To the design office,

We supply equipment to builders of food lines, who set it into their own machines. They keep asking for a food processing workstation: a robot arm with its hand and controls on its own stand, safe to work beside people. It picks soft pieces some 30 mm across, such as dumplings, from a belt in front and lays them in trays. The pieces lie on the belt in no fixed order and must not be bruised. We expect to sell 120 stations a year.

The arm must carry 4 kg at its end, hand included, because our customers will also fit tools of their own to an ISO 9409-1-50-4-M6 face. The wrist should reach 700 mm from the shoulder. We can give the station 700 x 700 mm of floor, 1.9 m of height and 180 kg. Apart from the arm, only parts above 1.3 m may lean out over the belt, by 350 mm at most.

Supply is 230 V, with 750 W in the mean, and air at 4 to 7 bar through G1/4. The line connects by M12 plugs: network, conveyor signals, pendant and safety circuit.

The station is hosed down every shift, so it must meet IP65, and nothing above the food may flake or rust. People stand within reach: the arm must notice a push anywhere along its length. Its stop circuit must meet ISO 13849-1, category 3, PL d. If power fails the arm must hold its place, and one person must be able to push it clear of someone who is trapped.

This is a premium product. Cost matters, but after hygiene and safety. You build machines in small series, and this volume won't pay for large moulds or hardened dies. A fitter should be able to finish and test the arm at a bench before it meets the stand.

Regards,
Product management

## Design

**What the belt, the hose and the people ask for**

The worst static case is the arm stretched out level with 4 kg at its end. The worst surroundings are a water jet from any side. The worst fault is lost power with a person under the arm.

**Reaching the belt from a small floor**

1. *An arm, not an overhead delta robot.* To cover 700 mm all round, a delta needs a frame over 1.4 m wide, twice the width we have. An arm folds back over its own stand.

2. *Seven axes, not six.* Two uprights stand behind the arm. With a seventh axis the elbow can swing away from them, or from a person, while the hand keeps its pose. The links from shoulder to wrist measure 205 + 190 + 195 + 190 = 780 mm.

3. *The controls go under the arm.* The controller alone is 425 x 230 x 230 mm, and a separate cabinet would add floor space and cables to wash. The stand is 590 x 580 mm, with its underside 119 mm up so that the floor can be hosed.

4. *The camera hangs over the belt.* On the wrist it would see the belt only when the arm was there. A boom carries it about 200 mm ahead of the cabinet, with 10° of aim each way. A second boom matches the first.

**Torque for each axis**

5. *Gear and motor sizes.* Rated joint torque is motor torque x ratio x 0.7. With the gear's cup held, a 160:1 set gives 161.

| Axes | Static need | Joint gives | Gear's mean limit |
|---|---|---|---|
| J1, J2 | about 97 N m at J2 | 0.95 x 161 x 0.7 = 107 | 140 |
| J3, J4 | about 46 N m | 0.5 x 161 x 0.7 = 56 | 64 |
| J5 to J7 | 4 x 9.81 x 0.29 = 11 N m at J5, plus the wrist's weight | 0.35 x 101 x 0.7 = 25 | 27 |

The 97 and 46 N m are estimates still to be tested. The elbow's gear would be overloaded at J2 (64 N m), and the wrist's gear at J3 and J4 (27 N m). A 100:1 gear at J2 would give only 67 N m. The wrist keeps 100:1 for speed: at 280°/s its motor turns at 4,700 rpm, where 160:1 would ask for 7,500.

6. *Bearings and structure.* One crossed roller bearing in each joint takes thrust and tilt: 80 mm bore at J1 and J2, 60 mm elsewhere. Their ratings have still to be checked against the stretched arm's tilt. The links have 4 mm walls. At link 2's neck, J2's 123 N m peak gives about 5 MPa (123,000 / 24,000 mm³). Sand-cast A356-T6 bears some 60 MPa in fatigue, but the weakest section, at the cap's opening, has still to be worked out.

7. *Brakes.* They close when power is lost. J2's holds 0.9 x 161 = 145 N m against 97.

**Feeling a push**

8. *A torque sensor in every joint.* A wrist sensor alone misses a push on the elbow. Each gear's cup is screwed to a spoked disc of 7075 aluminium, so the disc feels the reaction torque and its wires stand still. A six-axis sensor behind the tool flange adds finer feel at the hand.

9. *Stop and release.* Two contactors in series cut both the drive supply and the supply for brakes and logic. A key switch feeds the brakes from a battery while the drives stay dead. One person then holds the guide button and pushes, and the joints that feel the push let their brakes slip.

**Keeping water out and food clean**

10. *The arm's leads all run inside.* Two power cores, a signal cable and a 4 mm air tube pass an 11 mm bore through J1 to J6; J7 needs only the signal cable and the air tube. A clamp at each drive board keeps the twist away from the plugs.

11. *Bare 304 for stand and frame.* Seams are ground flush, and there is no coat to chip. The panels lift off; a hinged door of this width would swing 424 mm toward the belt. The cabinet is sealed, so a closed-loop cooler must take out the heat: 60 W from the computer and about 70 W or more from the supplies. Its cooling power on a hot day, and what the walls shed, have to be worked out.

12. *Snap-on caps.* They open the backs of links 1 to 6 for wiring and leave no screw heads to clean. White PA12, vapour smoothed, needs no paint.

**Holding soft food**

13. *Four air-driven silicone fingers.* Hard jaws bruise, and a suction cup leaks on wet, folded dough. Opposite fingers stand 36 mm apart and close to about 24 mm at 14° of bend, which brackets a 30 mm piece. The tips are 112 mm from the flange. The hand comes off as one piece.

**Making 120 a year**

- Links and base: A356, sand cast on cores, milled at seats and skirts, then ground smooth outside and anodised. Link 1 from solid would start as a 14 kg block.
- Tool housing: turned and anodised. On it and on the castings, threads, dowel holes and key slots are masked, since the film would use up most of a dowel's 0.02 mm of play.
- Joint housings, hubs and flanges: turned aluminium, with seats that must run true cut in one chucking.
- Motor shafts: 42CrMo4, ground on their seats.
- Cabinet: 1.5 mm laser-cut skins on 40 x 40 x 2 mm posts. Frame: sawn 50 and 45 mm square tube.
- Frame elbows: investment cast, hollow for the cables.
- Caps: sintered, with no mould.
- Light rings, cable clamps and fingers: small moulds, which this volume can carry.
- Bought: gears, motors, brakes, bearings, encoders, seals, controller, safety relay, contactors, camera, latches and levelling feet.

**Order of assembly**

1. Build each motor, with its shaft, brake hub and torque sensor.
2. Join it to the gear housing and output hub while the gear's cup is still round. Press in the wave generator last, from the front, and bond the cover.
3. Add brake, encoders, board and cable clamp.
4. Push each actuator into its link, thread the harness, fit the next link and cover its screws with the light ring; at J2 and J4 the ring is put on the link before the link is fitted. Snap on the caps and test the arm at the bench.
5. Weld the cabinet and frame; drill the arm's holes after welding. Grind, brush and passivate.
6. Fit feet and electrics. Bolt on the arm with four M8 screws and plug it in under the deck.
7. Fit the hand and hang the panels. At the line, level the station, anchor its feet and aim the camera.

For service, a cap comes off with a blade in its seam, and a panel with two quarter-turn latches.

**Check against the brief**

| Target | Verdict |
|---|---|
| 4 kg at the end | To be tested; J2 has about a tenth in hand |
| 700 mm reach | Met: 780 mm |
| 700 x 700 mm floor | Met: about 630 x 631 mm over feet, isolator knob, canopy and cooler, before line plugs, which have 99 mm behind the rear wall |
| 1.9 m height | Met by the frame: 1,677 mm with the lamp; open for the arm, whose wrist can rise to 1,135 + 780 = 1,915 mm, until its ceiling zone is set in the controller |
| 350 mm overhang above 1.3 m | Met: 312 mm past the cabinet's front; the camera's underside is at about 1,490 mm |
| 180 kg | 145 kg estimated; to be weighed |
| 750 W mean | Not shown: 400 (drives, at their mean limit) + 62 (brakes and boards) + 60 (computer) + 100 (cooler) + about 10 = 632 W before the supplies' losses, or 632 / 0.9 = 702 W if they are 90% efficient, and 632 / 0.85 = 744 W if they reach only 85%. With 500 W for the drives it would be 732 / 0.9 = 813 W. These efficiencies are guesses, and the relay and contactor coils aren't counted, so the makers' data must be had and the drives' limit lowered to suit. It is set in the controller before delivery and costs some pace; the draw from the mains is to be measured; the drives' short peaks reach 1.2 kW |
| 30 mm soft pieces | To be tested for finding in any order, grip and bruising |
| Tool face, air and line plugs | Air and line plugs met: a G1/4 inlet, a valve for 4 to 7 bar and four M12 sockets; the tool face has the 50 mm circle, M6 threads, dowel hole and a 31.5 mm recess 4 mm deep, but misses the 63 mm outer centring. The tool flange must be redrawn with a neck of that size, as long as the standard asks, and be screwed on from behind, since its three screws now lie across that neck's edge and have no room to move. Screws from behind take about 9 of the flange's 12 mm (6 of thread, 2 for the drill's end, 1 of floor) and leave 3 for the neck, so whether the face must move forward, and how far, has to be worked out; the recess's depth and the fit of other tools are to be checked |
| Holds its place without power | Met on the estimated loads: the brakes hold 145, 80 and 40 N m against 97, 46 and 11 plus the wrist's weight |
| Arm finished at a bench | Met: it goes on with four M8 screws, one plug and one air tube |
| No large moulds | Met: no plastic or rubber part moulded for us is over 126 mm across, and no part needs a hardened die |
| IP65 | To be tested |
| Category 3, PL d | Designed for; to be validated |
| Push felt anywhere, one-person release | Missed for a push below the hand that turns no joint, such as one on link 1 that points at J1's axis: no sensor feels it. The base needs a force sensor under it, or the links a touch-sensitive skin. The rest, and the release, are to be tested |
| Nothing flakes or rusts | Missed at the tool flange: its rim lies open to the hose and is bare 7075, which cleaners can pit and turn to white powder. It must be anodised too when it is redrawn, with its threads and dowel hole masked. To be tested on the rest of the arm: its castings and tool housing are ground smooth and anodised, since paint would chip and need inspection, while that film grows from the metal and can't peel. It doesn't fill a sand casting's pores as paint does, so how well cast A356 then washes clean, and how the film stands up to the cleaners, is to be tested. Chlorinated cleaners can pit the 304 booms and camera bracket too; where they are used, booms and bracket must be 316L |
| Cost | Not costed; parts and hours must be priced before release |

The trade-offs, of which the first stays open:

- The straight arm can strike the canopy. Ceiling and upright zones live in the controller, and so do the joint limits that protect the harness. A hand or head could be crushed between arm and frame, and zones alone can't prevent it: the crossbar is 223 mm from J1's axis and the shoulder swings out 122, which leaves about 100 mm, too little for a head. So the zones and limits on the arm's speed and force must be safety-rated to category 3, PL d; the gap has to be worked out and the squeeze measured, and both will cost some working room and pace.
- The wrist gears' repeated peak limit is 37 N m. Paths are planned to that, and 39 N m is kept for a stop, under the gear's momentary limit of 71.

The model that follows still lacks the safety-rated zones and limits on speed and force, the 63 mm neck, the anodised tool flange and a sensor for pushes that turn no joint. All four hold up its release.

design.py (build123d, millimetres) builds the pieces and their assembly, and ends with product, the parts list, where each made piece names the folder of its shop programs. Its other words: bodies: what moves as one, the first standing still; joins: how the copies of a body hold; joints: a tree, each at 0 in the pose drawn; after: joints that move first; holds_by: the pair that keeps a setting, or hand, or load; lifts_off: kept on by its weight, or free to be pulled out; stops: copies that meet at the end of a range; couples: gears, screws, belts and cables; cables: drawn only; order: each copy with the way it comes from, and how far; show: about six seconds of the product at work; stands: false if it is held, hung or bolted down; mounted: what a wall, door or bench holds; comes_out: pulls right out; limbs: a latch, tab or flap that bends as part of its piece; yearly: how many are made in a year; spec: the ratings, loads, sizes and flows of such a product; drives: what moves each axis; tools: tool points with their payload; unit: two parts of one bought reducer or screw. Part 1 of 5:

FILE: design.py
"""Food processing station: a seven-axis force-controlled arm with a soft gripper, on a stainless cabinet under a canopy frame."""

import functools
import math
from types import SimpleNamespace as Sizes

from build123d import *


# ---------------------------------------------------------------- sizes: axes
ARM_Y, MOUNT_Z = 10, 770
POSE = (-49, -33.5, 0.5, 123.5, -64, 103, -29)
RANGES = ((-160, 160), (-130, 130), (-170, 170), (-107, 154), (-170, 170), (-80, 260), (-170, 170))
BASE_H, ELBOW_SET, FLANGE_OUT = 155, 20, 84
HOUSING_SET, HOUSING_H = 55, 111  # the J7 housing: its ring from the J6 axis, and its length
LENGTHS, OFFSETS = (210, 205, 190, 195, 190, 110), (30, 35, 30, 25, 30, 73)  # links 1 to 6: along, and aside
FACE = 5  # a joint's light ring lies so far ahead of its actuator's face

# ---------------------------------------------------------------- sizes: joints
# An actuator is drawn along z, its output toward +z, the face of its clamp ring at z = 0.
CROSS_Z, FLANGE_Z, BOSS_Z = (-11.5, -3.5), -14, -22  # crossed roller bearing, mounting flange, the link's boss
END_Z, LIGHT_Z = 1.9, (3, 8)  # the rim of the link that houses it, and the light ring, 5 wide
SPIGOT_Z, SKIRT, RECESS = (0.5, 10.5), 3, 4  # the next link's skirt, which reaches under that rim: its ends, its wall, and its depth under the skin
RADIAL_Z, RADIAL_HEAD, RADIAL_SINK = 4.8, (5.5, 1.65), 6.3  # the skirt's screws, ISO 14581, whose small heads pass the light ring's groove
STRIP_Z, STRIP_T, LEG_T = (3.9, 7.9), 2, 0.8  # the LED strip under a light ring, and the ring's leg beside it
STRETCH, LIP = 0.3, 0.4  # a light ring is stretched so much, a side, when it is fitted, and its lip is bent back so far by the rim
KEY_Z, KEY_D, LEAD_D = 5.2, 4, 4.8  # the pin that keys a skirt to its flange, and the hole that passes the LED strip's plug
WEB_Z, HUB_TOP, TUBE_R, TUBE_BORE = 3, -1, 6, 5.5
NIP = 0.15  # hub and gear housing end so far short of the crossed roller bearing, which is up to 0.12 under its width: the screws clamp its rings
STATIC_SEAL = (1.5, 1.15, 1.8)  # the cord of the O-ring between clamp ring and link, and depth and height of its rebate
SHAFT_R, SHAFT_BORE, BALL_R, BALL_W, BALL_SEAT = 8.5, 6.5, 13, 5, 2.2  # the motor shaft's tail, in a bearing 6803
NOSE_R, NOSE_BALL_R, TRACK_R, SHAFT_SEAL = 7.5, 12, 8, (9.5, 2.4)  # its nose, in a bearing 6802; the seal's track, and that seal's outer radius and width
COVER_T, COVER_LIP, COVER_BOSS_R, PULLER_R = 4.5, (0.6, 0.5), 18, 15  # the cover in the output hub: its depth there, width and height of its lip, its boss, and the threads that draw it out
RELIEF_PAST, RELIEF_Z = 1.5, 0  # the link flange dishes under its screws, and is relieved over the cover: so far past the cover's seat, and up to this height
CUP_WALL, CUP_BOSS_T, SHIM_T, CUP_PLATE_T, CUP_PILOT_R, CUP_BORE = 0.25, 2.5, 0.2, 5, 9, 8.25
PAD, DIAPHRAGM_T, GEAR_LIP, SHIELD_T = 0.6, 1, (2.5, 2), 0.5  # the torque sensor's pad under the cup, the grease diaphragm, the lip that holds its edge, the motor's shield
CUBE, CUBE_SEAT, HALL_GAP, PICKUP_SEAT, PICKUP_ANGLES = 3, (3.1, 3.5), 0.4, (5, 2.8), (165, 345)  # a sensor magnet, its gap to the pickup, and width and depth of their seats
DOWEL_ANGLE, STACK_DOWEL, MOUNT_DOWEL = 90, (3, 12), (4, 12)  # they clock the actuator's stack, and the actuator in its link
BRAKE_L, BRAKE_HUB_R, EAR_T, POST_R, POST_L, POST_ANGLES, READ_R, READ_ANGLES = 11, 11, 1.5, 31.5, 17, (30, 150, 270), 20.2, (215, 325)
BOARD_R, BOARD_HOLE_R, BOARD_T = 36, 11.5, 1.6
MOTOR_MOUTH, RIM_MOUTH, MOTOR_ANGLE, BRAKE_ANGLE, ENCODER_ANGLE = 26, 33, 90, 0, 305  # the sockets on the board's motor side open outward, so that they are plugged from the side
POWER_IN, SIGNAL_IN, LIGHT_PLUG, SIGNAL_OUT, POWER_OUT = (-20, 5), (19, 5), (29.5, 5), (4, -14.5), (18.5, 238)  # mouths of the sockets on its back, the last by radius and angle
TUBE_OUT, BUSH_LIP, CLAMP_WEB, CLAMP_GRIP = 1.2, 0.7, (0.2, 2.4), 0.15  # the cable tube's end behind its encoder ring, the bush over it, and the cable clamp: its web ahead of the board, and its squeeze a side
TIE_T, TIE_BORE, TIE_SET = 0.8, 4.5, (7.3, 2.25)  # the ties under a board's screws: their strap, their loop, and its place from the screw
FIT, SLIP, PRESS, NOSE_PRESS = 0.02, 0.05, 0.02, 0.015  # a side: play of a turned spigot, play in a milled casting, and the grip of an H6 hub on the ground shaft's tail and on its thinner nose
PIN_PLAY, HUB_FLATS, BALL_FLOAT = 0.02, 20.4, 0.8  # a dowel's play in the piece that slips over it, across the brake hub's flats, the front bearing's room to float


def joint_class(**sizes):
    """A class of joint, with the heights of its stack worked out from the output backward."""
    s = Sizes(**sizes)
    s.band_r, s.flange_r = s.radius - RECESS, s.radius - 3.5
    s.spigot_r, s.seal_r, s.cover_r, s.lead_r, s.seat_r = s.band_r - SKIRT, s.cross_r + 2, s.cup_r - 0.2, (s.stator_r + s.case_r) / 2, s.case_r + 0.4
    s.bore_r, s.key_angle, s.lead_angle = s.spline_r + 0.5, 180 + 180 / s.radial, 180 / s.radial
    s.window_r = s.bore_r - GEAR_LIP[0]
    s.gear_z = CROSS_Z[0] - s.hub_flange
    s.ball_z, s.sensor_z = s.gear_z + 1.5, s.gear_z - s.cup_length
    s.face_z, s.rim_z, s.seal_z = s.sensor_z - PAD, s.sensor_z - PAD - 1, s.sensor_z + CUP_BOSS_T + CUP_PLATE_T - SHAFT_SEAL[1]
    s.motor_z = s.sensor_z - s.sensor_t
    s.wall_z = s.motor_z - 1 - s.stator_length
    s.brake_z = s.wall_z - s.wall_t
    s.encoder_z = s.brake_z - BRAKE_L
    s.board_z = s.brake_z - EAR_T - POST_L
    return s


# Strain wave gears: long-cup high-torque sets of size 25 and 20, a short-cup set of size 17. The cup is held and the ring is the output, which adds 1 to the ratio.
# Each cup is clamped on its own boss only, 40, 32 and 27.2 across; all of its diaphragm is free to flex. Ten screws and a friction shim hold 392, 179 and 108 N m there.
# Crossed roller bearings 80 x 96 x 8 and 60 x 76 x 8; frameless motors 85, 69 and 55.
LARGE = joint_class(
    name="25", radius=63, cross_r=40, case_r=50.8, mount_r=54.7, tie_r=47, screw=4, tie_length=40, radial=12, hub_flange=1.5, hub_bolt_r=36, hub_bolts=6, hub_screw=4,
    spline_r=42.5, spline_t=10, spline_bolt_r=37.2, spline_screw=16, cup_r=31.5, cup_length=34, boss_r=20, cup_bolt_r=16, cup_screw=(4, 14), sensor_hub_r=25.2, sensor_t=6, spoke=4,
    stator_r=42.5, stator_length=19, rotor_r=26, phase_r=30, wall_t=5, brake_r=27,
    ratio=161, rated=107, peak=123, speed=120, motor="48 V 10 A, 0.95 N m rated, 1.25 N m peak", brake="0.9 N m", gear="160:1, long cup, high torque: 140 N m mean, 229 N m repeated peak",
    grams=Sizes(stator=370, rotor=110, spline=190, cup=37, shim=1.3, generator=160, cross=128, brake=125))
MEDIUM = joint_class(
    name="20", radius=52, cross_r=30, case_r=41.3, mount_r=44.7, tie_r=38.3, screw=3, tie_length=30, radial=8, hub_flange=8, hub_bolt_r=27.7, hub_bolts=12, hub_screw=3,
    spline_r=35, spline_t=7.5, spline_bolt_r=31, spline_screw=12, cup_r=25.5, cup_length=29, boss_r=16, cup_bolt_r=12.8, cup_screw=(3, 12), sensor_hub_r=21.2, sensor_t=5, spoke=3,
    stator_r=34.5, stator_length=14, rotor_r=21, phase_r=28.5, wall_t=5, brake_r=24,
    ratio=161, rated=56, peak=64, speed=140, motor="48 V 7 A, 0.5 N m rated, 0.73 N m peak", brake="0.5 N m", gear="160:1, long cup, high torque: 64 N m mean, 120 N m repeated peak",
    grams=Sizes(stator=185, rotor=52, spline=120, cup=23, shim=0.7, generator=115, cross=94, brake=95))
SMALL = joint_class(
    name="17", radius=49, cross_r=30, case_r=37.5, mount_r=41.7, tie_r=34, screw=3, tie_length=30, radial=6, hub_flange=1.5, hub_bolt_r=26, hub_bolts=6, hub_screw=4,
    spline_r=30, spline_t=5, spline_bolt_r=26.8, spline_screw=10, cup_r=21.5, cup_length=15, boss_r=13.6, cup_bolt_r=11.4, cup_screw=(2.5, 12), sensor_hub_r=19.2, sensor_t=5, spoke=2,
    stator_r=27.5, stator_length=15, rotor_r=16, phase_r=24.6, wall_t=3, brake_r=22,
    ratio=101, rated=25, peak=39, speed=280, motor="48 V 7 A, 0.35 N m rated, 0.6 N m peak", brake="0.4 N m", gear="100:1, short cup: 27 N m mean, 37 N m repeated and 71 N m momentary peak",
    grams=Sizes(stator=130, rotor=35, spline=55, cup=12, shim=0.4, generator=40, cross=94, brake=75))
CLASSES = (LARGE, LARGE, MEDIUM, MEDIUM, SMALL, SMALL, SMALL)

# ---------------------------------------------------------------- sizes: links
# A link is drawn about its pitch joint: X across, Y along that axis into the link, Z along the link to its roll joint.
# Rows: z, half width, y from, y to, x of the middle, fullness. head: height of the barrel, and the radius of its edge.
# rim: y where the cap's slanted seat crosses the axis; link 5's seat is a saddle, and this is its lowest line. egg: z and radius of the small end of the opening under the cap.
WALL, CAP_WALL, RIM_SLANT, BLEND, STOCK = 4, 2.2, 20, 12, 1.5  # stock: cast on where a link is machined
LIMBS = {
    1: Sizes(barrel=LARGE, head=(118, 26), rim=61, egg=(50, 32), rows=[(0, 58, 22, 113, 0, 3.2), (30, 57, 22, 113, 0, 3.2), (62, 53, 18, 107, 0, 3), (88, 55, 7, 95, 0, 2.6), (120, 60, -14, 92, 0, 2.2), (160, 63, -32, 93, 0, 2), (185, 63, -33, 93, 0, 2)]),
    2: Sizes(barrel=LARGE, head=(92, 26), rim=54, egg=(48, 30), rows=[(0, 57, 14, 87, 0, 3), (35, 56, 14, 88, 0, 3), (70, 51, 10, 87, 0, 2.7), (100, 50, -6, 86, 0, 2.3), (140, 51, -16, 87, 0, 2.1), (170, 52, -17, 87, 0, 2)]),
    3: Sizes(barrel=MEDIUM, head=(112, 22), rim=58, egg=(42, 28), rows=[(0, 47, 20, 108, 0, 3.2), (28, 46, 20, 108, -4, 3.2), (55, 44, 16, 100, -10, 3), (80, 46, 5, 85, -14, 2.5), (110, 49, -11, 81, -18, 2.2), (140, 51, -20, 81, -20, 2), (168, 52, -22, 82, -20, 2)]),
    4: Sizes(barrel=MEDIUM, head=(88, 22), rim=48, egg=(43, 25), rows=[(0, 48, 12, 83, -1, 3.2), (28, 48, 12, 84, -5, 3.2), (52, 45, 10, 82, -10, 3), (75, 45, 2, 77, -14, 2.6), (105, 48, -14, 74, -18, 2.2), (135, 49, -24, 74, -20, 2), (160, 49, -24, 74, -20, 2)]),
    5: Sizes(barrel=SMALL, head=(98, 31), rim=47, egg=(43, 30), rows=[(0, 43, 16, 88, 0, 2.6), (26, 44, 16, 91, 0, 2.6), (50, 44, 11, 89, 0, 2.6), (75, 45, 0, 83, 0, 2.5), (105, 47, -11, 79, 0, 2.2), (140, 49, -18, 79, 0, 2), (165, 49, -19, 79, 0, 2)]),
    6: Sizes(barrel=SMALL, head=(72, 28), rows=[(0, 40, 6, 58, 0, 2.2), (25, 39, 8, 75, 0, 2.3), (50, 35, 12, 92, 1, 2.5), (70, 35, 19, 102, 2, 2.5), (95, 36, 31, 108, 2, 2.5)]),
}
SADDLE_R, SADDLE_Z = 105, 8  # the seam round the wrist's bulb: its radius seen from the side, and z of its lowest line
NECK_FILLET = 13  # where link 6 meets the J7 housing
FAN = (0, 0, 0, 1, 3, 6, 10, 15, 20, 25, 30, 35, 40, 44, 48, 52, 56, 60, 64, 69, 74, 79, 84, 90)  # tilt of the sections, from the roll ring to the pitch ring
CROWN = 0.03  # the barrel's top falls so much toward its edge
BASE_R, BASE_FLARE, BASE_EDGE = 86, (3, 92), 30  # the foot's radius, the heights between which it flares, and the radius of its shoulder
BASE_BOLT_R, BASE_DOWEL_R, BASE_SEAT, SCALLOP_D, BASE_PLUG_Z, BASE_PLUG_R = 73, 74, 11, 16, 33, 68
BASE_DOWEL, DOWEL_SUNK, DOWEL_ROOM, DOWEL_SLOT = (6, 10), 5, 6.5, 9  # the arm's two dowels, their depth in the arm plate, and depth and length of the slot for the second in the base
GASKET_GAP, BADGE_R, WRIST_BADGE_R, LID_H = 0.8, 23, 18, 8  # the seam under a cap, the round hollow in its crown, the J7 cap
GASKET_T, REBATE, LEDGE_DEPTH, CATCH, RELIEF, BARB = 3, (4, 1.2), 4.5, 4, (1.1, 3), 0.7  # the ledge under a cap: the gasket's rebate, and the milled relief that the barbs catch in
CAP_SKIRT, BARB_W, BARB_SLIT = (0.15, 1.2), 8, (32, -2.8, 0.3)  # play and wall of a cap's skirt, a barb's width, and length and edges of the slit over it
SADDLE_REBATE, SADDLE_RELIEF_W = 1.4, 15  # the gasket's rebate in the wrist's cap, and the width of each barb's relief there
CAP_LIFT = 9  # link 3's cap rises so far square to its seat, and then comes off along J4
FOOT_GROOVE = (61, 65, 2.3)  # radii and depth, for the O-ring under the base
PORT_R, PORT_T, LUG_R, LUG_TOP, SOCKET_X, COUPLING_X = 59, 3, 53, 11, 12, -17  # the plate in the base's foot, the lugs that hold it, and the arm's socket and air coupling in it

# ---------------------------------------------------------------- sizes: force sensor and gripper, along J7's z
TOOL_Z = FACE + FLANGE_OUT  # the tool flange's face
CASE_END, CASE_BORE, WEB, BUTTON_Z, BUTTON_ANGLE, BUTTON = 83, 45.5, (41.5, 48), 57, -75, (24, 8)
SPOOL_R, SPOOL_HUB_R, DISC_T, SPOOL_GAP, BRIDGE_R, FLEXURE_R = 38, 11, 4, 6, 32, (14.5, 22.5)
SPOOL_H = 2 * DISC_T + SPOOL_GAP
SPOOL_Z = (WEB[1], WEB[1] + SPOOL_H + 1)
ISO_CIRCLE_R, ISO_PILOT_R = 25, 15.75  # ISO 9409-1-50-4-M6
AIR_PORT, AIR_GROOVE, AIR_ROOM_R = 10, (10.7, 13.3, 1.4), 9  # the air's thread in the tool flange; radii and depth, for the O-ring between flange and palm; the room inside it
PALM_R, PALM_T, NECK_R, NECK_T, ROD_CIRCLE_R, ROD_R, ROD_L = 54, 8, 38, 7, 30, 5, 48
ROD_END, ROD_FLAT, FLAT_AT = (8, 9), 3.3, 5  # diameter and length of a rod's ends, and their flats from the axis and from the shoulder
ROD_GROOVE = (3.2, 0.8, 2.3)  # for an O-ring 6 x 1 on each end: the groove's radius, and its sides from the shoulder
FINGER_W, FINGER_T, HOLDER_L, FINGER_L = 22, 24, 10, 39
STEM, MUSHROOM, FINGER_FLOOR, FINGER_GRIP = (13, 11, 3.6), (16, 14, 2.5), 4, 0.3  # the holder's stem and head, the finger's floor that is buttoned over them, and its stretch a side
PALM_Z = TOOL_Z + NECK_T + PALM_T

# ---------------------------------------------------------------- sizes: cabinet and frame
HALF_W, HALF_D, CORNER_R, BACK_R, INSET, SHEET = 295, 290, 60, 6, 7, 1.5
FLOOR_Z, FLOOR_T, LEDGE_Z, PLATE_T, DECK_Z = 119, 6, 643, 10, 750
WALL_Z = FLOOR_Z + FLOOR_T
WALL_H, TIER_Z = LEDGE_Z - WALL_Z, LEDGE_Z + PLATE_T
TIER_T, STRAP_Z, STRAP_H, STRAP_END = 2, 672, 55, 245
ARM_PLATE, ARM_PLATE_R, CABLE_HOLE = 240, 30, 60
PANEL_W, PANEL_GAP, SIDE_PANEL_Y, LATCH_X, LATCH_Z, JAMB = 424, 2, 35, 163, 369, 29
JAMB_T, JAMB_LAP, SEAL_T, SEAL_GAP, SEAL_W = 2, 12, 6, 4, 8  # behind the panels
JAMB_DEPTH, RIB, RIB_L, RIB_X = SHEET + SEAL_GAP + JAMB_T, 15, 350, 115
HOOK_X, HOOK_Y, HOOK_T, HOOK_H, HOOK_SEAT, HOOK_BARB, HOOK_L = 189, 440, 3, 16, 12.5, 2, 24  # the hooks that a panel hangs by: place, plate, and from its outside to their barbs and their tips
HOOK_PLAY, HOOK_LIFT, HOOK_SLANT = 1, 16, 25  # room beside and over a hook in the jamb's notch, and how steeply a panel is lifted off
POST, THIN, THICK, BOOM_WALL = 40, 2, 3, 2  # the posts, and the walls of the tubes
TIER_H, LEDGE_BEVEL = DECK_Z - TIER_Z, 5.5
TUBE, ELBOW_R, TOP_Z, CROSSBAR_Z, FRONT_RAIL_Y, REAR_RAIL_Y = 50, 68, 1640, 1183, -286, 190
FRAME_X, FRAME_Y, RAIL_Z = HALF_W - INSET - TUBE / 2, HALF_D - INSET - TUBE / 2, TOP_Z - TUBE / 2
BEND_R = ELBOW_R - TUBE / 2
FEET = [(x * FRAME_X, y) for y in (-243, FRAME_Y) for x in (-1, 1)]
BOOM, BOOM_Y, BOOM_TIP, BOOM_CABLE_Y, CAMERA_Y, BRACKET_SCREWS = 45, (-584, -150), 18, -184, -494, (-19, 19)
PURGE_Y, PURGE_DROP = (-303, -518), 12  # low in the booms' right sides: holes for the backing gas and for rinsing after passivation, shut by sealing screws
BOOM_X, BOOM_Z = HALF_W - INSET - BOOM / 2, TOP_Z - TUBE - BOOM / 2
SPRING_WASHER_T = 0.6  # DIN 6796, under the camera's screws
CAMERA_GAP, CAMERA_TILT, CAMERA_HOLE = 4, 10, 14  # the camera hangs so far under its boom, and is aimed so many degrees each way; the hole for its plug
CAMERA_W, CAMERA_H, STOP_X, BUTTON_X, LAMP_Y = 33, 57, -122, (61, 122), 196
BUTTON_HOLE, ACCESS_HOLE, EYE_D, EYE_Z = 22.3, 34, 24, 690  # IEC 60947-5-1 mounting hole, the way to its nut, and the cable ways in the uprights
BUTTON_KEY = (3.2, 24.1)  # that hole's notch against turning: its width, and across hole and notch
BEZEL_R, BUTTON_GASKET, GASKET_ROOM = 15, (14.5, 1.5), 1  # a button's bezel; radius and thickness of the sponge gasket under it, and the depth of its recess
SWITCH_Z, ISOLATOR_Y, RELEASE_Y = STRAP_Z + STRAP_H / 2, 170, -150  # isolator and release key in the strap's left side
BACKPLATE_Z, BACKPLATE_H, DIN_Z = 500, 250, (560, 440)

# ---------------------------------------------------------------- features
PITCH = {2: 0.4, 2.5: 0.45, 3: 0.5, 4: 0.7, 5: 0.8, 6: 1, 8: 1.25, 10: 1, 16: 1.5, 22: 1}
CLEAR = {2: 2.4, 2.5: 2.9, 3: 3.4, 4: 4.5, 5: 5.5, 6: 6.6, 8: 9}
FLIP = Rot(180, 0, 0)
LEAD_IN = 0.4  # on every spigot, bore and seat that is fitted


def broken(points, size=0):
    """A turned outline (radius, z). A third number is the chamfer of a square outer corner, size that of the others; without it, tumbling breaks them."""
    points = [p for p, q in zip(points, points[1:] + points[:1]) if p[:2] != q[:2]]
    area = sum(a[0] * b[1] - b[0] * a[1] for a, b in zip(points, points[1:] + points[:1]))
    out = []
    for before, p, after in zip(points[-1:] + points, points, points[1:] + points[:1]):
        here = Vector(p[:2])
        u, v = Vector(before[:2]) - here, Vector(after[:2]) - here
        c = min(p[2] if len(p) > 2 else size, 0.4 * u.length, 0.4 * v.length)
        if p[0] > 0 and c > 0 and abs(u.dot(v)) < 1e-6 and v.cross(u).Z * area > 0:
            out += [tuple(here + w.normalized() * c)[:2] for w in (u, v)]
        else:
            out.append(p[:2])
    return out


def half_section(points):
    return Face(Wire.make_polygon([(p[0], 0, p[1]) for p in points]))


def spun(points):
    return Solid.revolve(half_section(points), 360, Axis.Z)


def ring(inner, outer, low, high, size=0):
    return broken([(inner, low), (outer, low), (outer, high), (inner, high)], size)


def block(x, y, z):
    return Solid.make_box(x[1] - x[0], y[1] - y[0], z[1] - z[0], Plane((x[0], y[0], z[0])))


def around(radius, angles, z, down=False):
    """Places on a bolt circle; z points out of the work, up or down."""
    return [Rot(0, 0, a) * Pos(radius, 0, z) * (FLIP if down else Pos()) for a in angles]


def radially(radius, angles, z):
    return [Rot(0, 0, a) * Pos(radius, 0, z) * Rot(0, 90, 0) for a in angles]


def spaced(count, first=0):
    return [first + 360 * i / count for i in range(count)]


def holes(places, d, depth, through=True, tap=False, ream=False, sink=0, bore=None, past=0.8, runout=0):
    """A group of like holes. sink: a countersink's diameter; runout: how far its cone reaches into a shoulder beside it; bore: a counterbore's diameter and depth; past: how far the drill goes past the reamer in a blind hole."""
    return Sizes(places=places, d=d, depth=depth, through=through, tap=tap, ream=ream, sink=sink, bore=bore, past=past, runout=runout)


def tapped(places, size, depth, through=True):
    return holes(places, size, depth, through, tap=True)


def sunk(places, size, depth):
    """Holes for countersunk screws to ISO 10642."""
    return holes(places, CLEAR[size], depth, sink=2.24 * size)


def riveted(places, wall):
    """Holes for M4 blind rivet nuts with a small countersunk head."""
    return holes(places, 6, wall, sink=6.8)


def pilot(group):
    """Diameter and full depth of the drill that goes first."""
    d = group.d - PITCH[group.d] if group.tap else group.d - 0.2 if group.ream else group.d
    return round(d * 20 + 0.1) / 20, group.depth + (0 if group.through else 2 * PITCH[group.d] if group.tap else group.past if group.ream else 0)


def cut_holes(groups):
    for g in groups:
        r, (d, deep) = g.d / 2, pilot(g)
        rim = [(g.sink / 2 + g.runout, g.runout)] if g.runout else [(g.sink / 2, 0.5), (g.sink / 2, 0)]
        mouth = [*rim, (r, r - g.sink / 2)] if g.sink else [(g.bore[0] / 2, 0.5), (g.bore[0] / 2, -g.bore[1]), (r, -g.bore[1])] if g.bore else [(r, 0.2)]
        end = [(r, -deep - 0.2), (0, -deep - 0.2)] if g.through else [*([(r, -g.depth), (d / 2, -g.depth)] if d < g.d else []), (d / 2, -deep), (0, -deep - 0.18 * d)]
        cutter = spun([(0, mouth[0][1]), *mouth, *end])
        add([place * cutter for place in g.places], mode=Mode.SUBTRACT)


def turned(outline, groups=()):
    """A piece that is revolved, then drilled."""
    with BuildPart() as part:
        revolve(half_section(outline), Axis.Z)
        cut_holes(groups)
    return part.part


def plate(outline, thickness, groups=()):
    """A flat piece on z = 0."""
    with BuildPart() as part:
        extrude(outline, thickness, dir=(0, 0, 1))
        cut_holes(groups)
    return part.part


def rounded(corners):
    """A flat outline through corners (x, y) or (x, y, radius)."""
    face = Face(Wire.make_polygon([c[:2] for c in corners]))
    for x, y, radius in (c for c in corners if len(c) > 2):
        face = face.fillet_2d(radius, [face.vertices().sort_by_distance((x, y, 0))[0]])
    return face


def oblong(w, h, radius, x=0, y=0):
    return rounded([(x + i * w / 2, y + j * h / 2, radius) for i, j in ((-1, -1), (1, -1), (1, 1), (-1, 1))])


def disc(d, x=0, y=0):
    return Face(Wire.make_circle(d / 2, Plane((x, y, 0))))


def pierced(outline, *windows):
    return Face(outline.outer_wire(), [w.outer_wire() for w in windows])


def square_tube(side, wall, length, groups=()):
    """A length of square tube along z."""
    return plate(pierced(oblong(side, side, 2 * wall), oblong(side - 2 * wall, side - 2 * wall, wall)), length, groups)


def folded(path, thickness, height):
    """A strip that stands on z = 0. path: the corners (x, y, outer radius) of its outside, counterclockwise."""
    ways = [(Vector(b[:2]) - Vector(a[:2])).normalized() for a, b in zip(path, path[1:])]
    lefts = [Vector(-w.Y, w.X) * thickness for w in ways]
    shifts = [lefts[0], *(a + b for a, b in zip(lefts, lefts[1:])), lefts[-1]]
    inside = [(p[0] + s.X, p[1] + s.Y, *(r - thickness for r in p[2:])) for p, s in zip(path, shifts)]
    return plate(rounded(path + inside[::-1]), height)


def prism(sides, across_flats, low, high):
    r = across_flats / 2 / math.cos(math.pi / sides)
    return Solid.extrude(Face(Wire.make_polygon([(r * math.cos(math.radians(a)), r * math.sin(math.radians(a)), low) for a in spaced(sides)])), (0, 0, high - low))


def joined(*solids, less=()):
    """The outside of a bought unit, from plain solids."""
    with BuildPart() as part:
        add(list(solids))
        if less:
            add(list(less), mode=Mode.SUBTRACT)
    return part.part


@functools.cache
def make_screw(name):
    """ISO 4762 cap, ISO 7380 button and ISO 10642 countersunk screws, and ISO 4026 set screws."""
    kind, size = name.split(" M")
    d, length = map(float, size.split("x"))
    r, head = d / 2, {2: 1.9, 2.5: 2.25, 3: 2.75, 4: 3.5, 5: 4.25, 6: 5, 8: 6.5}[d]
    top = {"ISO4762": [(r, 0), (head, 0), (head, d), (0, d)], "ISO7380": [(r, 0), (0.95 * d, 0), (0.75 * d, 0.35 * d), (0.39 * d, 0.55 * d), (0, 0.55 * d)],
           "ISO10642": [(r, -0.62 * d), (1.12 * d, 0), (0, 0)], "ISO4026": [(r, 0), (0, 0)]}[kind]
    key = {"ISO4762": 0.8, "ISO7380": 0.62, "ISO10642": 0.62, "ISO4026": 0.5}[kind] * d
    return joined(spun([(0, -length), (r, -length), *top]), less=[prism(6, key, top[-1][1] - 0.4 * d, top[-1][1] + 1)])


def make_skirt_screw():
    head, high = RADIAL_HEAD[0] / 2, RADIAL_HEAD[1]
    return joined(spun([(0, -8), (1.5, -8), (1.5, -high), (head, head - 1.5 - high), (head, 0), (0, 0)]), less=[prism(6, 2.2, -0.8, 1)])


def make_dowel(d, length):
    return turned(ring(0, d / 2, 0, length))


def make_rivet_nut():
    return turned([(2.1, 0), (3.4, 0), (3, -0.4), (3, -10), (2, -10), (2, -4), (2.1, -4)])


def make_nut(d, across_flats, height):
    return joined(prism(6, across_flats, 0, height), less=[Solid.make_cylinder(d / 2, height)])

# ---------------------------------------------------------------- frames
STEPS = [
    Pos(0, 0, BASE_H) * Rot(0, 0, 180),
    Pos(0, OFFSETS[0], LENGTHS[0]),
    Pos(0, OFFSETS[1], LENGTHS[1]),
    Pos(-ELBOW_SET, -OFFSETS[2], LENGTHS[2]) * Rot(0, 0, 180),
    Pos(-ELBOW_SET, OFFSETS[3], LENGTHS[3]) * Rot(0, 0, 180),
    Pos(0, OFFSETS[4], LENGTHS[4]),
    Pos(-HOUSING_SET, OFFSETS[5], LENGTHS[5]) * Rot(0, -90, 0),
]
# LINK[k] is link k's frame. FIXED[j] and TURNED[j] lie on the face of joint j's actuator, z toward its output: the one stands with the housing, the other turns.
LINK, FIXED, TURNED = [Pos(0, ARM_Y, MOUNT_Z) * Rot(0, 0, -90)], {}, {}
for j, (step, angle) in enumerate(zip(STEPS, POSE), 1):
    lay = Rot(0, 0, 90 * (j == 7)) if j % 2 else Rot(-90, 0, 0)
    FIXED[j] = LINK[-1] * step * lay * Pos(0, 0, -FACE)
    TURNED[j] = FIXED[j] * Rot(0, 0, angle)
    LINK.append(TURNED[j] * Pos(0, 0, FACE) * lay.inverse())
PLACE = {k: LINK[k] * (Pos(STEPS[k].position) * (Rot(0, 180, 0) if k == 3 else Rot(180, 0, 0)) if k % 2 else Pos()) for k in range(7)}
SEAT = {k: PLACE[k].inverse() * FIXED[k + 1] for k in range(7)}  # where a link takes the next joint's actuator
SOCKET = {k: PLACE[k].inverse() * TURNED[k] for k in range(1, 7)}  # where it slips over its own joint's flange


# ---------------------------------------------------------------- the links' skin
def row_at(rows, z):
    """The row at z, on curves that pass through the given rows and never overshoot them."""
    z = min(max(z, rows[0][0]), rows[-1][0])
    k = max(i for i in range(len(rows) - 1) if rows[i][0] <= z)
    rate = lambda i, c: (rows[i + 1][c] - rows[i][c]) / (rows[i + 1][0] - rows[i][0]) if 0 <= i < len(rows) - 1 else 0
    slope = lambda p, q: 2 * p * q / (p + q) if p * q > 0 else 0
    h = rows[k + 1][0] - rows[k][0]
    t = (z - rows[k][0]) / h
    return [(1 + 2 * t) * (1 - t) ** 2 * rows[k][c] + t * (1 - t) ** 2 * h * slope(rate(k - 1, c), rate(k, c))
            + t * t * (3 - 2 * t) * rows[k + 1][c] + t * t * (t - 1) * h * slope(rate(k, c), rate(k + 1, c)) for c in range(1, 6)]


def depth(k, x, y, z):
    """How far a point lies outside link k's skin: its tube, blended into its barrel."""
    limb = LIMBS[k]

    def tube(z):
        half, y0, y1, middle, n = row_at(limb.rows, z)
        a, b = abs(x - middle) / half, abs(2 * y - y0 - y1) / (y1 - y0)
        size = (a ** n + b ** n) ** (1 / n) + 1e-9
        return (size - 1) / (math.hypot((a / size) ** (n - 1) / half, (b / size) ** (n - 1) * 2 / (y1 - y0)) + 1e-9)

    high, edge = limb.head
    r = math.hypot(x, z)
    p, q = r - limb.barrel.radius + edge, y - high + edge + CROWN * math.hypot(r, 10)
    barrel = math.hypot(max(p, 0), max(q, 0)) + min(max(p, q), 0) - edge
    neck = tube(z) / math.hypot(1, (tube(z + 1) - tube(z - 1)) / 2) + max(-z, 0) ** 2 / 20
    blend = BLEND * min(max((y - FACE) / 15, 0.05), 1) * min(0.05 + (r / limb.barrel.radius) ** 2, 1)
    return min(barrel, neck) - max(blend - abs(barrel - neck), 0) ** 2 / (4 * blend)


def reach(k, start, way, wall):
    """The first point from start, along way, that lies wall under the skin."""
    inside = lambda t: depth(k, *(a + b * t for a, b in zip(start, way))) < -wall
    low, step = 0.0, 2.0
    while inside(low + step) and low < 150:
        low += step
    for _ in range(12):
        step /= 2
        low += step * inside(low + step)
    return Vector(*start) + Vector(*way) * low


def sections(k):
    """Planes through a link, each as a point inside it and its way across: square to the tube at first, then fanning round to the barrel's end face."""
    limb = LIMBS[k]
    pivot_y, armpit = (FACE - 4 if k % 2 else -FACE - 3), limb.barrel.radius + 14
    end = LENGTHS[k - 1] + 9 if k < 6 else limb.rows[-1][0]
    for i, angle in enumerate(FAN):
        pivot_z = armpit + (end - armpit) * max(1 - i / 15, 0) ** 1.8
        c, s = math.cos(math.radians(angle)), math.sin(math.radians(angle))
        half, y0, y1, middle, n = row_at(limb.rows, pivot_z * (1 - s))
        far = ((y0 + y1) / 2 - pivot_y) * (1 - s * s) + pivot_z * s * s
        start = (middle, pivot_y + far * c, pivot_z - far * s)
        yield tuple((reach(k, start, (0, c, -s), 0) + reach(k, start, (0, -c, s), 0)) / 2), (0, c, -s)


@functools.cache
def skin(k, wall=0):
    """Link k as one smooth solid from ring to ring, or the room that a wall leaves in it: two lofts through lines that run along it."""
    rings = []
    for centre, (_, c, s) in sections(k):
        long = (reach(k, centre, (0, c, s), 0) - Vector(centre)).length / (reach(k, centre, (1, 0, 0), 0) - Vector(centre)).length
        turns = [math.tau * (i + 0.5) / 32 for i in range(32)]
        rings.append([reach(k, centre, (math.sin(t), -long * c * math.cos(t), -long * s * math.cos(t)), wall) for t in turns])
    lines = [Wire([Edge.make_spline(list(points), parameters=list(range(len(FAN))))]) for points in zip(*rings)]
    faces = [Shell.make_loft(half).faces()[0] for half in (lines[:17], lines[16:] + lines[:1])]
    ends = [Face(Wire([face.edges().sort_by_distance(ring[i])[0] for face, i in zip(faces, (8, 24))])) for ring in (rings[0], rings[-1])]
    return Solid(Shell(faces + ends))


# ---------------------------------------------------------------- links: aluminium castings
def rim_slant(k):
    return math.radians(RIM_SLANT) if k < 5 else 0


def rim_plane(k):
    """The seat of link k's cap; at link 5, the plane on which its saddle lies."""
    if k == 6:
        return Plane(SEAT[6] * Pos(0, 0, FACE + LID_H - HOUSING_H) * FLIP)
    return Plane((0, LIMBS[k].rim, 0), x_dir=(1, 0, 0), z_dir=(0, math.cos(rim_slant(k)), -math.sin(rim_slant(k))))


def saddle_rise(y):
    """How high the saddle stands over its plane, at y in that plane."""
    return SADDLE_R - math.sqrt(SADDLE_R ** 2 - (y + SADDLE_Z) ** 2)


def over_seat(k, outline, low, high):
    """What lies within an outline, from low to high over the cap's seat."""
    rim = rim_plane(k)
    if k != 5:
        return Solid.extrude(rim.offset(low) * outline, rim.z_dir * (high - low))
    axis = Plane((0, LIMBS[k].rim + SADDLE_R, SADDLE_Z), x_dir=(0, 1, 0), z_dir=(1, 0, 0)).location
    return (axis * spun(ring(SADDLE_R - high, SADDLE_R - low, -70, 70)) & Solid.extrude(rim.offset(low - 1) * outline, rim.z_dir * SADDLE_R)).solid()


def opening_ends(k):
    """The two round ends (x, y, radius) of the opening under the cap, in its seat's plane."""
    z, radius = LIMBS[k].egg
    return (0, 1.5 * (k < 5), LIMBS[k].barrel.radius - 6), (round(row_at(LIMBS[k].rows, z)[3]), -round(z / math.cos(rim_slant(k))), radius)


def opening(k, grow=0):
    if k == 6:
        return disc(2 * (SMALL.radius - 6 + grow))
    (a, ra), (b, rb) = ((Vector(x, y), r + grow) for x, y, r in opening_ends(k))
    way = (b - a).normalized()
    left, right = (way.rotate(Axis.Z, side * math.degrees(math.acos((ra - rb) / (b - a).length))) for side in (1, -1))
    return Face(Wire([Edge.make_three_point_arc(a + left * ra, a - way * ra, a + right * ra), Edge.make_line(a + right * ra, b + right * rb),
                      Edge.make_three_point_arc(b + right * rb, b + way * rb, b + left * rb), Edge.make_line(b + left * rb, a + left * ra)]))


def seat_boss(s):
    """The ring that an actuator's flange is screwed to."""
    bore, mouth, floor = s.seat_r - STOCK, s.flange_r - STOCK, FLANGE_Z + STOCK
    return spun([(mouth, 12), (mouth, floor), (bore, floor), (bore, BOSS_Z), (s.mount_r + s.screw / 2 + 0.5, BOSS_Z), (s.radius - 1.5, BOSS_Z - 4), (s.radius + 3, FLANGE_Z), (s.radius + 3, 12)])


def socket_boss(s):
    """The skirt that slips over a link flange, and the shoulder that it stops on."""
    bore, floor = s.spigot_r - STOCK, SPIGOT_Z[1] - STOCK
    return spun([(bore, -12), (bore, floor), (s.spigot_r - 3, floor), (s.spigot_r - 3, SPIGOT_Z[1] + 3), (s.radius - 1.5, SPIGOT_Z[1] + 12), (s.radius + 5, SPIGOT_Z[1] + 6), (s.radius + 5, -12)])


def seat_cut(s):
    return spun([(0, BOSS_Z - 1), (s.seat_r, BOSS_Z - 1), (s.seat_r, FLANGE_Z), (s.flange_r, FLANGE_Z), (s.flange_r, END_Z - 0.5), (s.flange_r + 0.5, END_Z), (s.radius + 2, END_Z), (s.radius + 2, 15), (0, 15)])


def socket_cut(s):
    (z, floor), shoulder = SPIGOT_Z, LIGHT_Z[1]
    return spun([(0, floor), (s.spigot_r, floor), (s.spigot_r, z + 0.5), (s.spigot_r + 0.5, z), (s.band_r, z), (s.band_r, shoulder), (s.radius + 2, shoulder), (s.radius + 2, -15), (0, -15)])


def mount_places(s, z):
    return around(s.mount_r, spaced(6), z)


def radial_places(s, radius):
    return radially(radius, spaced(s.radial), RADIAL_Z)


def radial_screws(s, k):
    """Links 2 and 4 go without the one that faces their own neck."""
    return radially(s.band_r, [a for a in spaced(s.radial) if a != 270 or k not in (2, 4)], RADIAL_Z)


def mount_dowel(s, z):
    return around(s.mount_r, [DOWEL_ANGLE], z)


def strip_lead(s, radius):
    return radially(radius, [s.lead_angle], KEY_Z)


def skirt_key(s, radius):
    return radially(radius, [s.key_angle], KEY_Z)


KEY_SLOT = KEY_Z + KEY_D / 2 + 0.3 - SPIGOT_Z[0]


def key_slot(s):
    """On the skirt's end: the open slot that takes the flange's key pin."""
    return Rot(0, 0, s.key_angle) * Pos(0, 0, SPIGOT_Z[0]) * slot(9, KEY_D + PIN_PLAY, (s.spigot_r + s.band_r) / 2)


def seat_holes(s):
    return [tapped(mount_places(s, FLANGE_Z), s.screw, FLANGE_Z - BOSS_Z), holes(mount_dowel(s, FLANGE_Z), MOUNT_DOWEL[0] + PIN_PLAY, FLANGE_Z - BOSS_Z, ream=True)]


def socket_holes(s, k):
    return [holes(radial_screws(s, k), CLEAR[3], SKIRT + 0.4, sink=RADIAL_SINK, runout=1), holes(strip_lead(s, s.band_r), LEAD_D, SKIRT + 0.4)]


def moved(frame, groups):
    return [Sizes(**{**vars(g), "places": [frame * p for p in g.places]}) for g in groups]


@functools.cache
def link_outside(k):
    if k < 6:
        return skin(k)
    middle, top = FACE - HOUSING_SET, FACE + LID_H - HOUSING_H - 3
    side = Edge.make_spline([(SMALL.radius + 0.9 - 0.019 * math.hypot(z - middle, 4), 0, z) for z in (FACE, -15, -30, -42, middle, -58, -70, -85, top)])
    housing = Solid.revolve(Face(Wire([side, *Wire.make_polygon([side @ 1, (0, 0, top), (0, 0, FACE), side @ 0], close=False).edges()])), 360, Axis.Z)
    tee = skin(6).fuse(SEAT[6] * Rot(0, 0, 90) * housing)
    on_housing = lambda p: abs(math.hypot(p.Y - OFFSETS[5], p.Z - LENGTHS[5]) - SMALL.radius) < 1 and abs(p.X) < 42
    return tee.fillet(NECK_FILLET, [e for e in tee.edges() if all(on_housing(e @ t) for t in (0, 0.3, 0.6, 1))])


def link_room(k, inside):
    """All that the core leaves hollow in link k: the inside of its wall, less its bosses and the ledge under the cap."""
    room = inside.cut(over_seat(k, disc(360), -LEDGE_DEPTH, 90)) if k < 6 else inside.fuse(SEAT[6] * spun(ring(0, SMALL.radius - WALL, FACE + LID_H + LEDGE_DEPTH - HOUSING_H, FACE + 1)))
    room = room.cut(SEAT[k] * Rot(0, 0, 75) * seat_boss(CLASSES[k])).cut(SOCKET[k] * Rot(0, 0, 75) * socket_boss(CLASSES[k - 1]))
    return room.fuse(over_seat(k, opening(k, -STOCK), -LEDGE_DEPTH - 0.5, 7))


def barb_places(k):
    """For each barb of a cap, in its seat's plane: the middle of the round end that it stands on, turned toward it and as high as the seat there, and that end's radius."""
    ends = [(0, 0, SMALL.radius - 6)] * 2 if k == 6 else opening_ends(k)
    angles = {5: ((-5, 90, 185), (270,)), 6: (spaced(6), ())}.get(k, ((-5, 55, 125, 185), (220, 320)))  # the saddle's edge runs level at its ends and its sides
    return [(Pos(x, y, saddle_rise(y + r * math.sin(math.radians(a))) if k == 5 else 0) * Rot(0, 0, a), r) for (x, y, r), some in zip(ends, angles) for a in some]


def reliefs(k):
    """The outlines of what is milled out for the barbs, at its roof: all round a flat seat, and at each barb under the saddle."""
    if k != 5:
        return [Pos(0, 0, -CATCH) * opening(k, RELIEF[0])]
    half = lambda r: math.degrees(SADDLE_RELIEF_W / 2 / r)
    return [place * Pos(0, 0, -CATCH) * arc_slot(r + RELIEF[0] - 11, 22, -half(r), half(r)) for place, r in barb_places(k)]


def make_link(k):
    rim = rim_plane(k)
    with BuildPart() as part:
        add(link_outside(k))
        add(over_seat(k, disc(360 if k < 6 else 110), 0, 90), mode=Mode.SUBTRACT)
        add(link_room(k, skin(k, WALL)), mode=Mode.SUBTRACT)
        add(over_seat(k, opening(k), -LEDGE_DEPTH - 0.8, 1), mode=Mode.SUBTRACT)
        if k != 5:
            extrude(rim * opening(k, REBATE[0]), REBATE[1], dir=-rim.z_dir, mode=Mode.SUBTRACT)
        extrude([rim * relief for relief in reliefs(k)], RELIEF[1], dir=-rim.z_dir, mode=Mode.SUBTRACT)
        add([SEAT[k] * Rot(0, 0, 75) * seat_cut(CLASSES[k]), SOCKET[k] * Rot(0, 0, 75) * socket_cut(CLASSES[k - 1])], mode=Mode.SUBTRACT)
        extrude(SOCKET[k] * key_slot(CLASSES[k - 1]), KEY_SLOT, dir=Plane(SOCKET[k]).z_dir, mode=Mode.SUBTRACT)
        cut_holes(moved(SEAT[k], seat_holes(CLASSES[k])) + moved(SOCKET[k], socket_holes(CLASSES[k - 1], k)))
    return part.part


def base_body(wall, low, high):
    """The flared base as one revolve, or the room in it: a round shoulder runs into a hollow arc."""
    (start, end), step = BASE_FLARE, BASE_R - LARGE.radius
    slant = 2 * math.atan(step / (end - start))
    a, b = Vector(BASE_R - wall, 0, start), Vector(LARGE.radius - wall, 0, end)
    turn = a + Vector(math.cos(slant) - 1, 0, math.sin(slant)) * (BASE_EDGE - wall)
    rest = Wire.make_polygon([b, (b.X, 0, high), (0, 0, high), (0, 0, low), (a.X, 0, low), a], close=False)
    return Rot(0, 0, 20) * Solid.revolve(Face(Wire([Edge.make_tangent_arc(a, (0, 0, 1), turn), Edge.make_tangent_arc(b, (0, 0, -1), turn), *rest.edges()])), 360, Axis.Z)


def base_plug_place():
    return radially(BASE_PLUG_R, [90], BASE_PLUG_Z)[0]


def port_screws(z):
    return around(LUG_R, spaced(3, 30), z, down=True)


def base_inside():
    return base_body(WALL + 0.5, -5, BASE_H + 1)


def base_room(inside):
    posts = [p * Solid.make_cylinder(SCALLOP_D / 2 + WALL, 90) for p in around(BASE_BOLT_R, spaced(4, 45), -8)]
    posts += [p * Pos(2, 0, 0) * Solid.make_cylinder(7, LUG_TOP - PORT_T + STOCK) for p in port_screws(LUG_TOP)]
    foot = spun([(PORT_R - STOCK, -6), (PORT_R - STOCK, 8), (90, 11), (90, -6)])
    return inside.cut(SEAT[0] * seat_boss(LARGE), foot, *posts, base_plug_place() * Pos(0, 0, -6) * Solid.make_cylinder(16, 30))


def base_holes():
    """Bolt pockets from above, the first dowel's hole and the port plate's threads from below, and the side port."""
    top = 66
    return ([holes(around(BASE_BOLT_R, spaced(4, 45), top), CLEAR[8], top, bore=(SCALLOP_D, top - BASE_SEAT))],
            [holes(around(BASE_DOWEL_R, [0], 0, down=True), BASE_DOWEL[0] + PIN_PLAY, DOWEL_ROOM, False, ream=True), tapped(port_screws(PORT_T), 3, LUG_TOP - PORT_T)],
            [holes([base_plug_place() * Pos(0, 0, 16)], 26, 15.8), tapped([base_plug_place()], 16, 6)])


def dowel_slot():
    """It points at the first dowel's hole, so the second dowel only clocks the arm, and their pitch may be 1.5 off."""
    return slot(DOWEL_SLOT, BASE_DOWEL[0] + PIN_PLAY, -BASE_DOWEL_R)


def make_base():
    with BuildPart() as part:
        add(base_body(0, 0, BASE_H))
        add([base_room(base_inside()), SEAT[0] * seat_cut(LARGE), spun(ring(*FOOT_GROOVE[:2], -1, FOOT_GROOVE[2])), spun(ring(0, PORT_R, -1, PORT_T))], mode=Mode.SUBTRACT)
        extrude(dowel_slot(), DOWEL_ROOM, dir=(0, 0, 1), mode=Mode.SUBTRACT)
        cut_holes([*moved(SEAT[0], seat_holes(LARGE)), *(g for side in base_holes() for g in side)])
    return part.part


def make_base_plug():
    return turned([(0, -6), (8, -6), (8, 0), (10.5, 0), (10.5, 3), (9, 4.5), (0, 4.5)])


PORT_PLATE_Z = PORT_T - 2.5  # the plate lies clear of the deck


def port_plate_outline():
    return pierced(disc(2 * PORT_R - 0.6), disc(20.4, SOCKET_X), disc(12.4, COUPLING_X))


def port_plate_holes():
    return [sunk(port_screws(0), 3, PORT_T - PORT_PLATE_Z)]


def make_port_plate():
    """It shuts the foot and carries the arm's socket and air coupling, which hang through the deck."""
    return plate(port_plate_outline(), PORT_T - PORT_PLATE_Z, port_plate_holes())


SOCKET_L, PLUG_REACH = 24, 8  # the socket's length under the plate, and how far the plug's nut screws over it


def make_arm_socket():
    """M23 hybrid socket for one hole; z = 0 on the plate's underside."""
    return turned([(0, 11), (10, 11), (10, 0), (13, 0), (13, -4), (11.5, -4), (11.5, -SOCKET_L), (9, -SOCKET_L), (9, -8), (0, -8)])


def make_arm_plug():
    """Its cable plug; z = 0 on the socket's mouth."""
    return turned([(0, 14), (8.9, 14), (8.9, 0), (11.5, 0), (11.5, PLUG_REACH), (14, PLUG_REACH), (14, -12), (12, -12), (12, -45), (8, -55), (0, -55)])


def barbs(k):
    """The barbs on the cap's skirt catch under the ledge and keep the gasket squeezed; their backs slope a little, so that a blade in the seam prises the cap off."""
    catch = -CATCH - 0.05
    for place, r in barb_places(k):
        span = math.degrees(BARB_W / r)
        barb = Solid.revolve(half_section([(r - 1, catch), (r, catch), (r + BARB, catch - 0.2), (r + BARB, catch - 0.5), (r - 0.25, catch - 2.6), (r - 1, catch - 2.6)]), span, Axis.Z)
        yield rim_plane(k).location * place * Rot(0, 0, -span / 2) * barb

def barb_slits(k):
    """A slit over each barb leaves it on a strip of the skirt, which gives inward and is stiff against the gasket."""
    length, low, high = BARB_SLIT
    for place, r in barb_places(k):
        side = 2 * r * math.tan(length / 2 / r)
        wedge = Face(Wire.make_polygon([(r / 2, -side / 4), (2 * r, -side), (2 * r, side), (r / 2, side / 4)]))
        yield over_seat(k, Pos(0, 0, -place.position.Z) * place * wedge, low, high)


def make_cap(k):
    """The wrist's cap holds the gasket's rebate itself."""
    rim, rebate = rim_plane(k), SADDLE_REBATE * (k == 5)
    flange = GASKET_GAP + rebate + 2
    with BuildPart() as part:
        if k < 6:
            add(skin(k) & over_seat(k, disc(360), GASKET_GAP, 90))
            add(skin(k, CAP_WALL) & over_seat(k, disc(360), flange, 90), mode=Mode.SUBTRACT)
            crown, badge = Plane.XZ.offset(1.3 - LIMBS[k].head[0]), WRIST_BADGE_R if k == 5 else BADGE_R
            extrude(crown.offset(0.2) * disc(2 * badge + 3), 1.8, dir=(0, -1, 0))
            extrude(crown * disc(2 * badge), 5, dir=(0, 1, 0), mode=Mode.SUBTRACT)
        else:
            extrude(rim.offset(GASKET_GAP) * disc(2 * SMALL.radius), LID_H - GASKET_GAP, dir=rim.z_dir)
            fillet(part.edges().sort_by(Axis(rim.origin, rim.z_dir))[-1], 5)
        if rebate:
            add(over_seat(k, opening(k, REBATE[0]), 0, GASKET_GAP + rebate), mode=Mode.SUBTRACT)
        add(over_seat(k, opening(k, -CAP_SKIRT[0]), -CATCH - 2.8, flange - 1))
        add(over_seat(k, opening(k, -sum(CAP_SKIRT)), -15, flange + 0.3 if k < 6 else LID_H - CAP_WALL), mode=Mode.SUBTRACT)
        add(list(barb_slits(k)), mode=Mode.SUBTRACT)
        add(list(barbs(k)))
        if k == 3:
            case = SEAT[3] * spun(ring(0, MEDIUM.case_r + 0.5, MEDIUM.brake_z - 2, 0))
            add([Pos(-rim.z_dir * lift) * case for lift in (0, CAP_LIFT / 2, CAP_LIFT)], mode=Mode.SUBTRACT)  # the skirt clears J4's housings, seated and on its way in
    return part.part


def gasket_outline(k):
    return pierced(opening(k, REBATE[0] - 0.2), opening(k, BARB + 0.1))


def make_cap_gasket(k):
    """Closed-cell silicone sponge, squeezed from 3 to 2."""
    return plate(gasket_outline(k), GASKET_T)


def make_saddle_gasket():
    """A strip of the same sponge, stuck on round the opening in link 5's saddle."""
    return joined(over_seat(5, gasket_outline(5), 0, GASKET_T))


def light_ring_outline(s):
    """A translucent band over the LED strip and the skirt's screws, as moulded. Stretched on, it lies flush: its leg grips the skirt, and its band the strip."""
    # Its thin greased lip leans outward on the housing's rim, as a V-ring's does, so that a jet of water presses it shut.
    leg, bore, outer = (r - STRETCH for r in (s.band_r, s.band_r + STRIP_T, s.radius))
    (back, front), tip = LIGHT_Z, END_Z - LIP
    return [(leg, back), (outer - 1.4, tip), (outer - 1.2, tip + 0.45), (leg + 1.1, back), (outer, back), (outer, front), (bore, front), (bore, back + LEG_T), (leg, back + LEG_T)]


def make_light_ring(s):
    return turned(light_ring_outline(s))


def make_led_strip(s):
    return turned(ring(s.band_r, s.band_r + STRIP_T, *STRIP_Z))


# ---------------------------------------------------------------- actuators: the pieces that are made, all
def flange_screws(s, z):
    return around(s.hub_bolt_r, spaced(s.hub_bolts), z)


def flange_dowel(s, z):
    return around(s.hub_bolt_r, [180 / s.hub_bolts], z)


def link_flange(s):
    """Clamps the bearing's inner ring, runs in the output seal and carries the next link."""
    rim, relief = s.spigot_r - SLIP, s.cover_r + RELIEF_PAST
    outline = broken([(7, RELIEF_Z), (relief, RELIEF_Z), (relief, HUB_TOP), (s.cross_r + FIT, HUB_TOP), (s.cross_r + FIT, CROSS_Z[1], LEAD_IN), (s.seal_r, CROSS_Z[1], LEAD_IN), (s.seal_r, SPIGOT_Z[0]),
                      (rim, SPIGOT_Z[0]), (rim, SPIGOT_Z[1], 0.6), (s.spigot_r - 6, SPIGOT_Z[1]), (s.spigot_r - 6, WEB_Z), (7, WEB_Z, 1)])
    t = WEB_Z - HUB_TOP
    return outline, [holes(flange_screws(s, WEB_Z), CLEAR[s.hub_screw], t), holes(flange_dowel(s, WEB_Z), s.hub_screw + PIN_PLAY, t, ream=True),
                     tapped(radial_places(s, rim), 3, 6), holes(skirt_key(s, rim), KEY_D, 6, ream=True)]


def lead_notch(s):
    """In the flange's rim: the LED strip's lead lifts out of it with the link."""
    return Rot(0, 0, s.lead_angle) * Pos(0, 0, WEB_Z) * slot(12, 4, s.spigot_r - 3)


def make_link_flange(s):
    with BuildPart() as part:
        add(turned(*link_flange(s)))
        extrude(lead_notch(s), SPIGOT_Z[1], dir=(0, 0, 1), mode=Mode.SUBTRACT)
    return part.part


def clamp_screws(s, z):
    return around(s.mount_r, spaced(3, 30), z)


def clamp_ring(s):
    """Clamps the bearing's outer ring and holds the output seal. An O-ring in its rebate seals it to the link's bore, ahead of the slit under it."""
    top, (_, deep, high) = CROSS_Z[1], STATIC_SEAL
    outline = broken([(s.seal_r + 1, 0), (s.flange_r - 0.1, 0), (s.flange_r - 0.1, top + high), (s.flange_r - deep, top + high), (s.flange_r - deep, top),
                      (s.seal_r + 3.5, top, LEAD_IN), (s.seal_r + 3.5, -0.8), (s.seal_r + 1, -0.8)])
    return outline, [sunk(mount_places(s, -0.1), s.screw, -top), sunk(clamp_screws(s, -0.1), 3, -top)]


def make_clamp_ring(s):
    return turned(*clamp_ring(s))


def static_seal(s):
    """Bore and cord of that O-ring."""
    return 2 * (s.flange_r - STATIC_SEAL[0]), STATIC_SEAL[0]


def tie_screws(s, z, down=True):
    return around(s.tie_r, spaced(6), z, down)


def stack_dowel(s, z, down=False):
    return around(s.tie_r, [DOWEL_ANGLE], z, down)


def stack_dowel_hole(s, z, down=False):
    return holes(stack_dowel(s, z, down), STACK_DOWEL[0] + PIN_PLAY, STACK_DOWEL[1] / 2 - 0.5, False, ream=True)


def gear_housing(s):
    low, high = CROSS_Z[0], CROSS_Z[1] - NIP
    back, bore, lip = s.rim_z, s.bore_r, s.sensor_z + SHIM_T
    outline = broken([(s.cross_r + 8, high, LEAD_IN), (s.flange_r - SLIP, high), (s.flange_r - SLIP, FLANGE_Z, LEAD_IN), (s.case_r, FLANGE_Z), (s.case_r, back), (bore, back, 0.3),
                      (bore, lip), (s.window_r, lip), (s.window_r, lip + GEAR_LIP[1]), (bore, lip + GEAR_LIP[1]),
                      *[(bore, low - 2), (s.cross_r + 5.5, low - 2)] * (bore < s.cross_r + 5), (s.cross_r + 5.5, low), (s.cross_r + 8, low)])
    grip = s.tie_length - (back - s.brake_z)
    return outline, [holes(mount_places(s, high), CLEAR[s.screw], high - FLANGE_Z), tapped(clamp_screws(s, high), 3, 6, False), tapped(tie_screws(s, back), s.screw, grip + 1.2, False),
                     holes(mount_dowel(s, high), MOUNT_DOWEL[0], high - FLANGE_Z, ream=True), stack_dowel_hole(s, back, True)]


def make_gear_housing(s):
    return turned(*gear_housing(s))


def spline_screws(s, z):
    return around(s.spline_bolt_r, spaced(12, 15), z, down=True)


def output_hub(s):
    """A ring: the mesh is seen through it, and the wave generator goes in through it, last."""
    low, top = CROSS_Z[0], HUB_TOP - NIP
    shoulder, recess = s.cross_r + 2.5, s.ball_z
    step = [(shoulder, low - 0.6), (s.spline_r, low - 0.6)] if s.spline_r > shoulder else []
    outline = broken([(s.cover_r, top, 0.3), (s.cross_r, top, LEAD_IN), (s.cross_r, low), (shoulder, low), *step, (max(shoulder, s.spline_r), s.gear_z), (s.cup_r + 2.5, s.gear_z, 0.3), (s.cup_r + 2.5, recess),
                      (s.cover_r, recess)])
    return outline, [tapped(flange_screws(s, top), s.hub_screw, 8.9, False), holes(flange_dowel(s, top), s.hub_screw, 4.5, False, ream=True), tapped(spline_screws(s, s.gear_z), 3, s.spline_screw - s.spline_t + 0.8, False)]


def make_output_hub(s):
    return turned(*output_hub(s))


def bearing_cover(s):
    """It shuts the hub, and carries the motor shaft's front bearing and the cable tube. Its seat is bonded, which seals the grease in; its lip stops on the hub's face, and the link flange lies clear over it."""
    face, ball, (lip, high) = HUB_TOP - NIP, s.ball_z + BALL_W + BALL_FLOAT, COVER_LIP
    top, rim, seat = face + high, s.cover_r + lip, s.cover_r - FIT
    outline = broken([(TUBE_R + 0.03, top), (rim, top), (rim, face), (seat, face), (seat, face - COVER_T, LEAD_IN), (COVER_BOSS_R, face - COVER_T), (COVER_BOSS_R, s.ball_z),
                      (NOSE_BALL_R + 0.01, s.ball_z, LEAD_IN), (NOSE_BALL_R + 0.01, ball), (TUBE_R + 0.03, ball, LEAD_IN)])
    return outline, [tapped(around(PULLER_R, (0, 180), top), 3, 6, False)]


def make_bearing_cover(s):
    return turned(*bearing_cover(s))


def cup_screws(s, z):
    return around(s.cup_bolt_r, spaced(10, PICKUP_ANGLES[0] + 18), z, down=True)
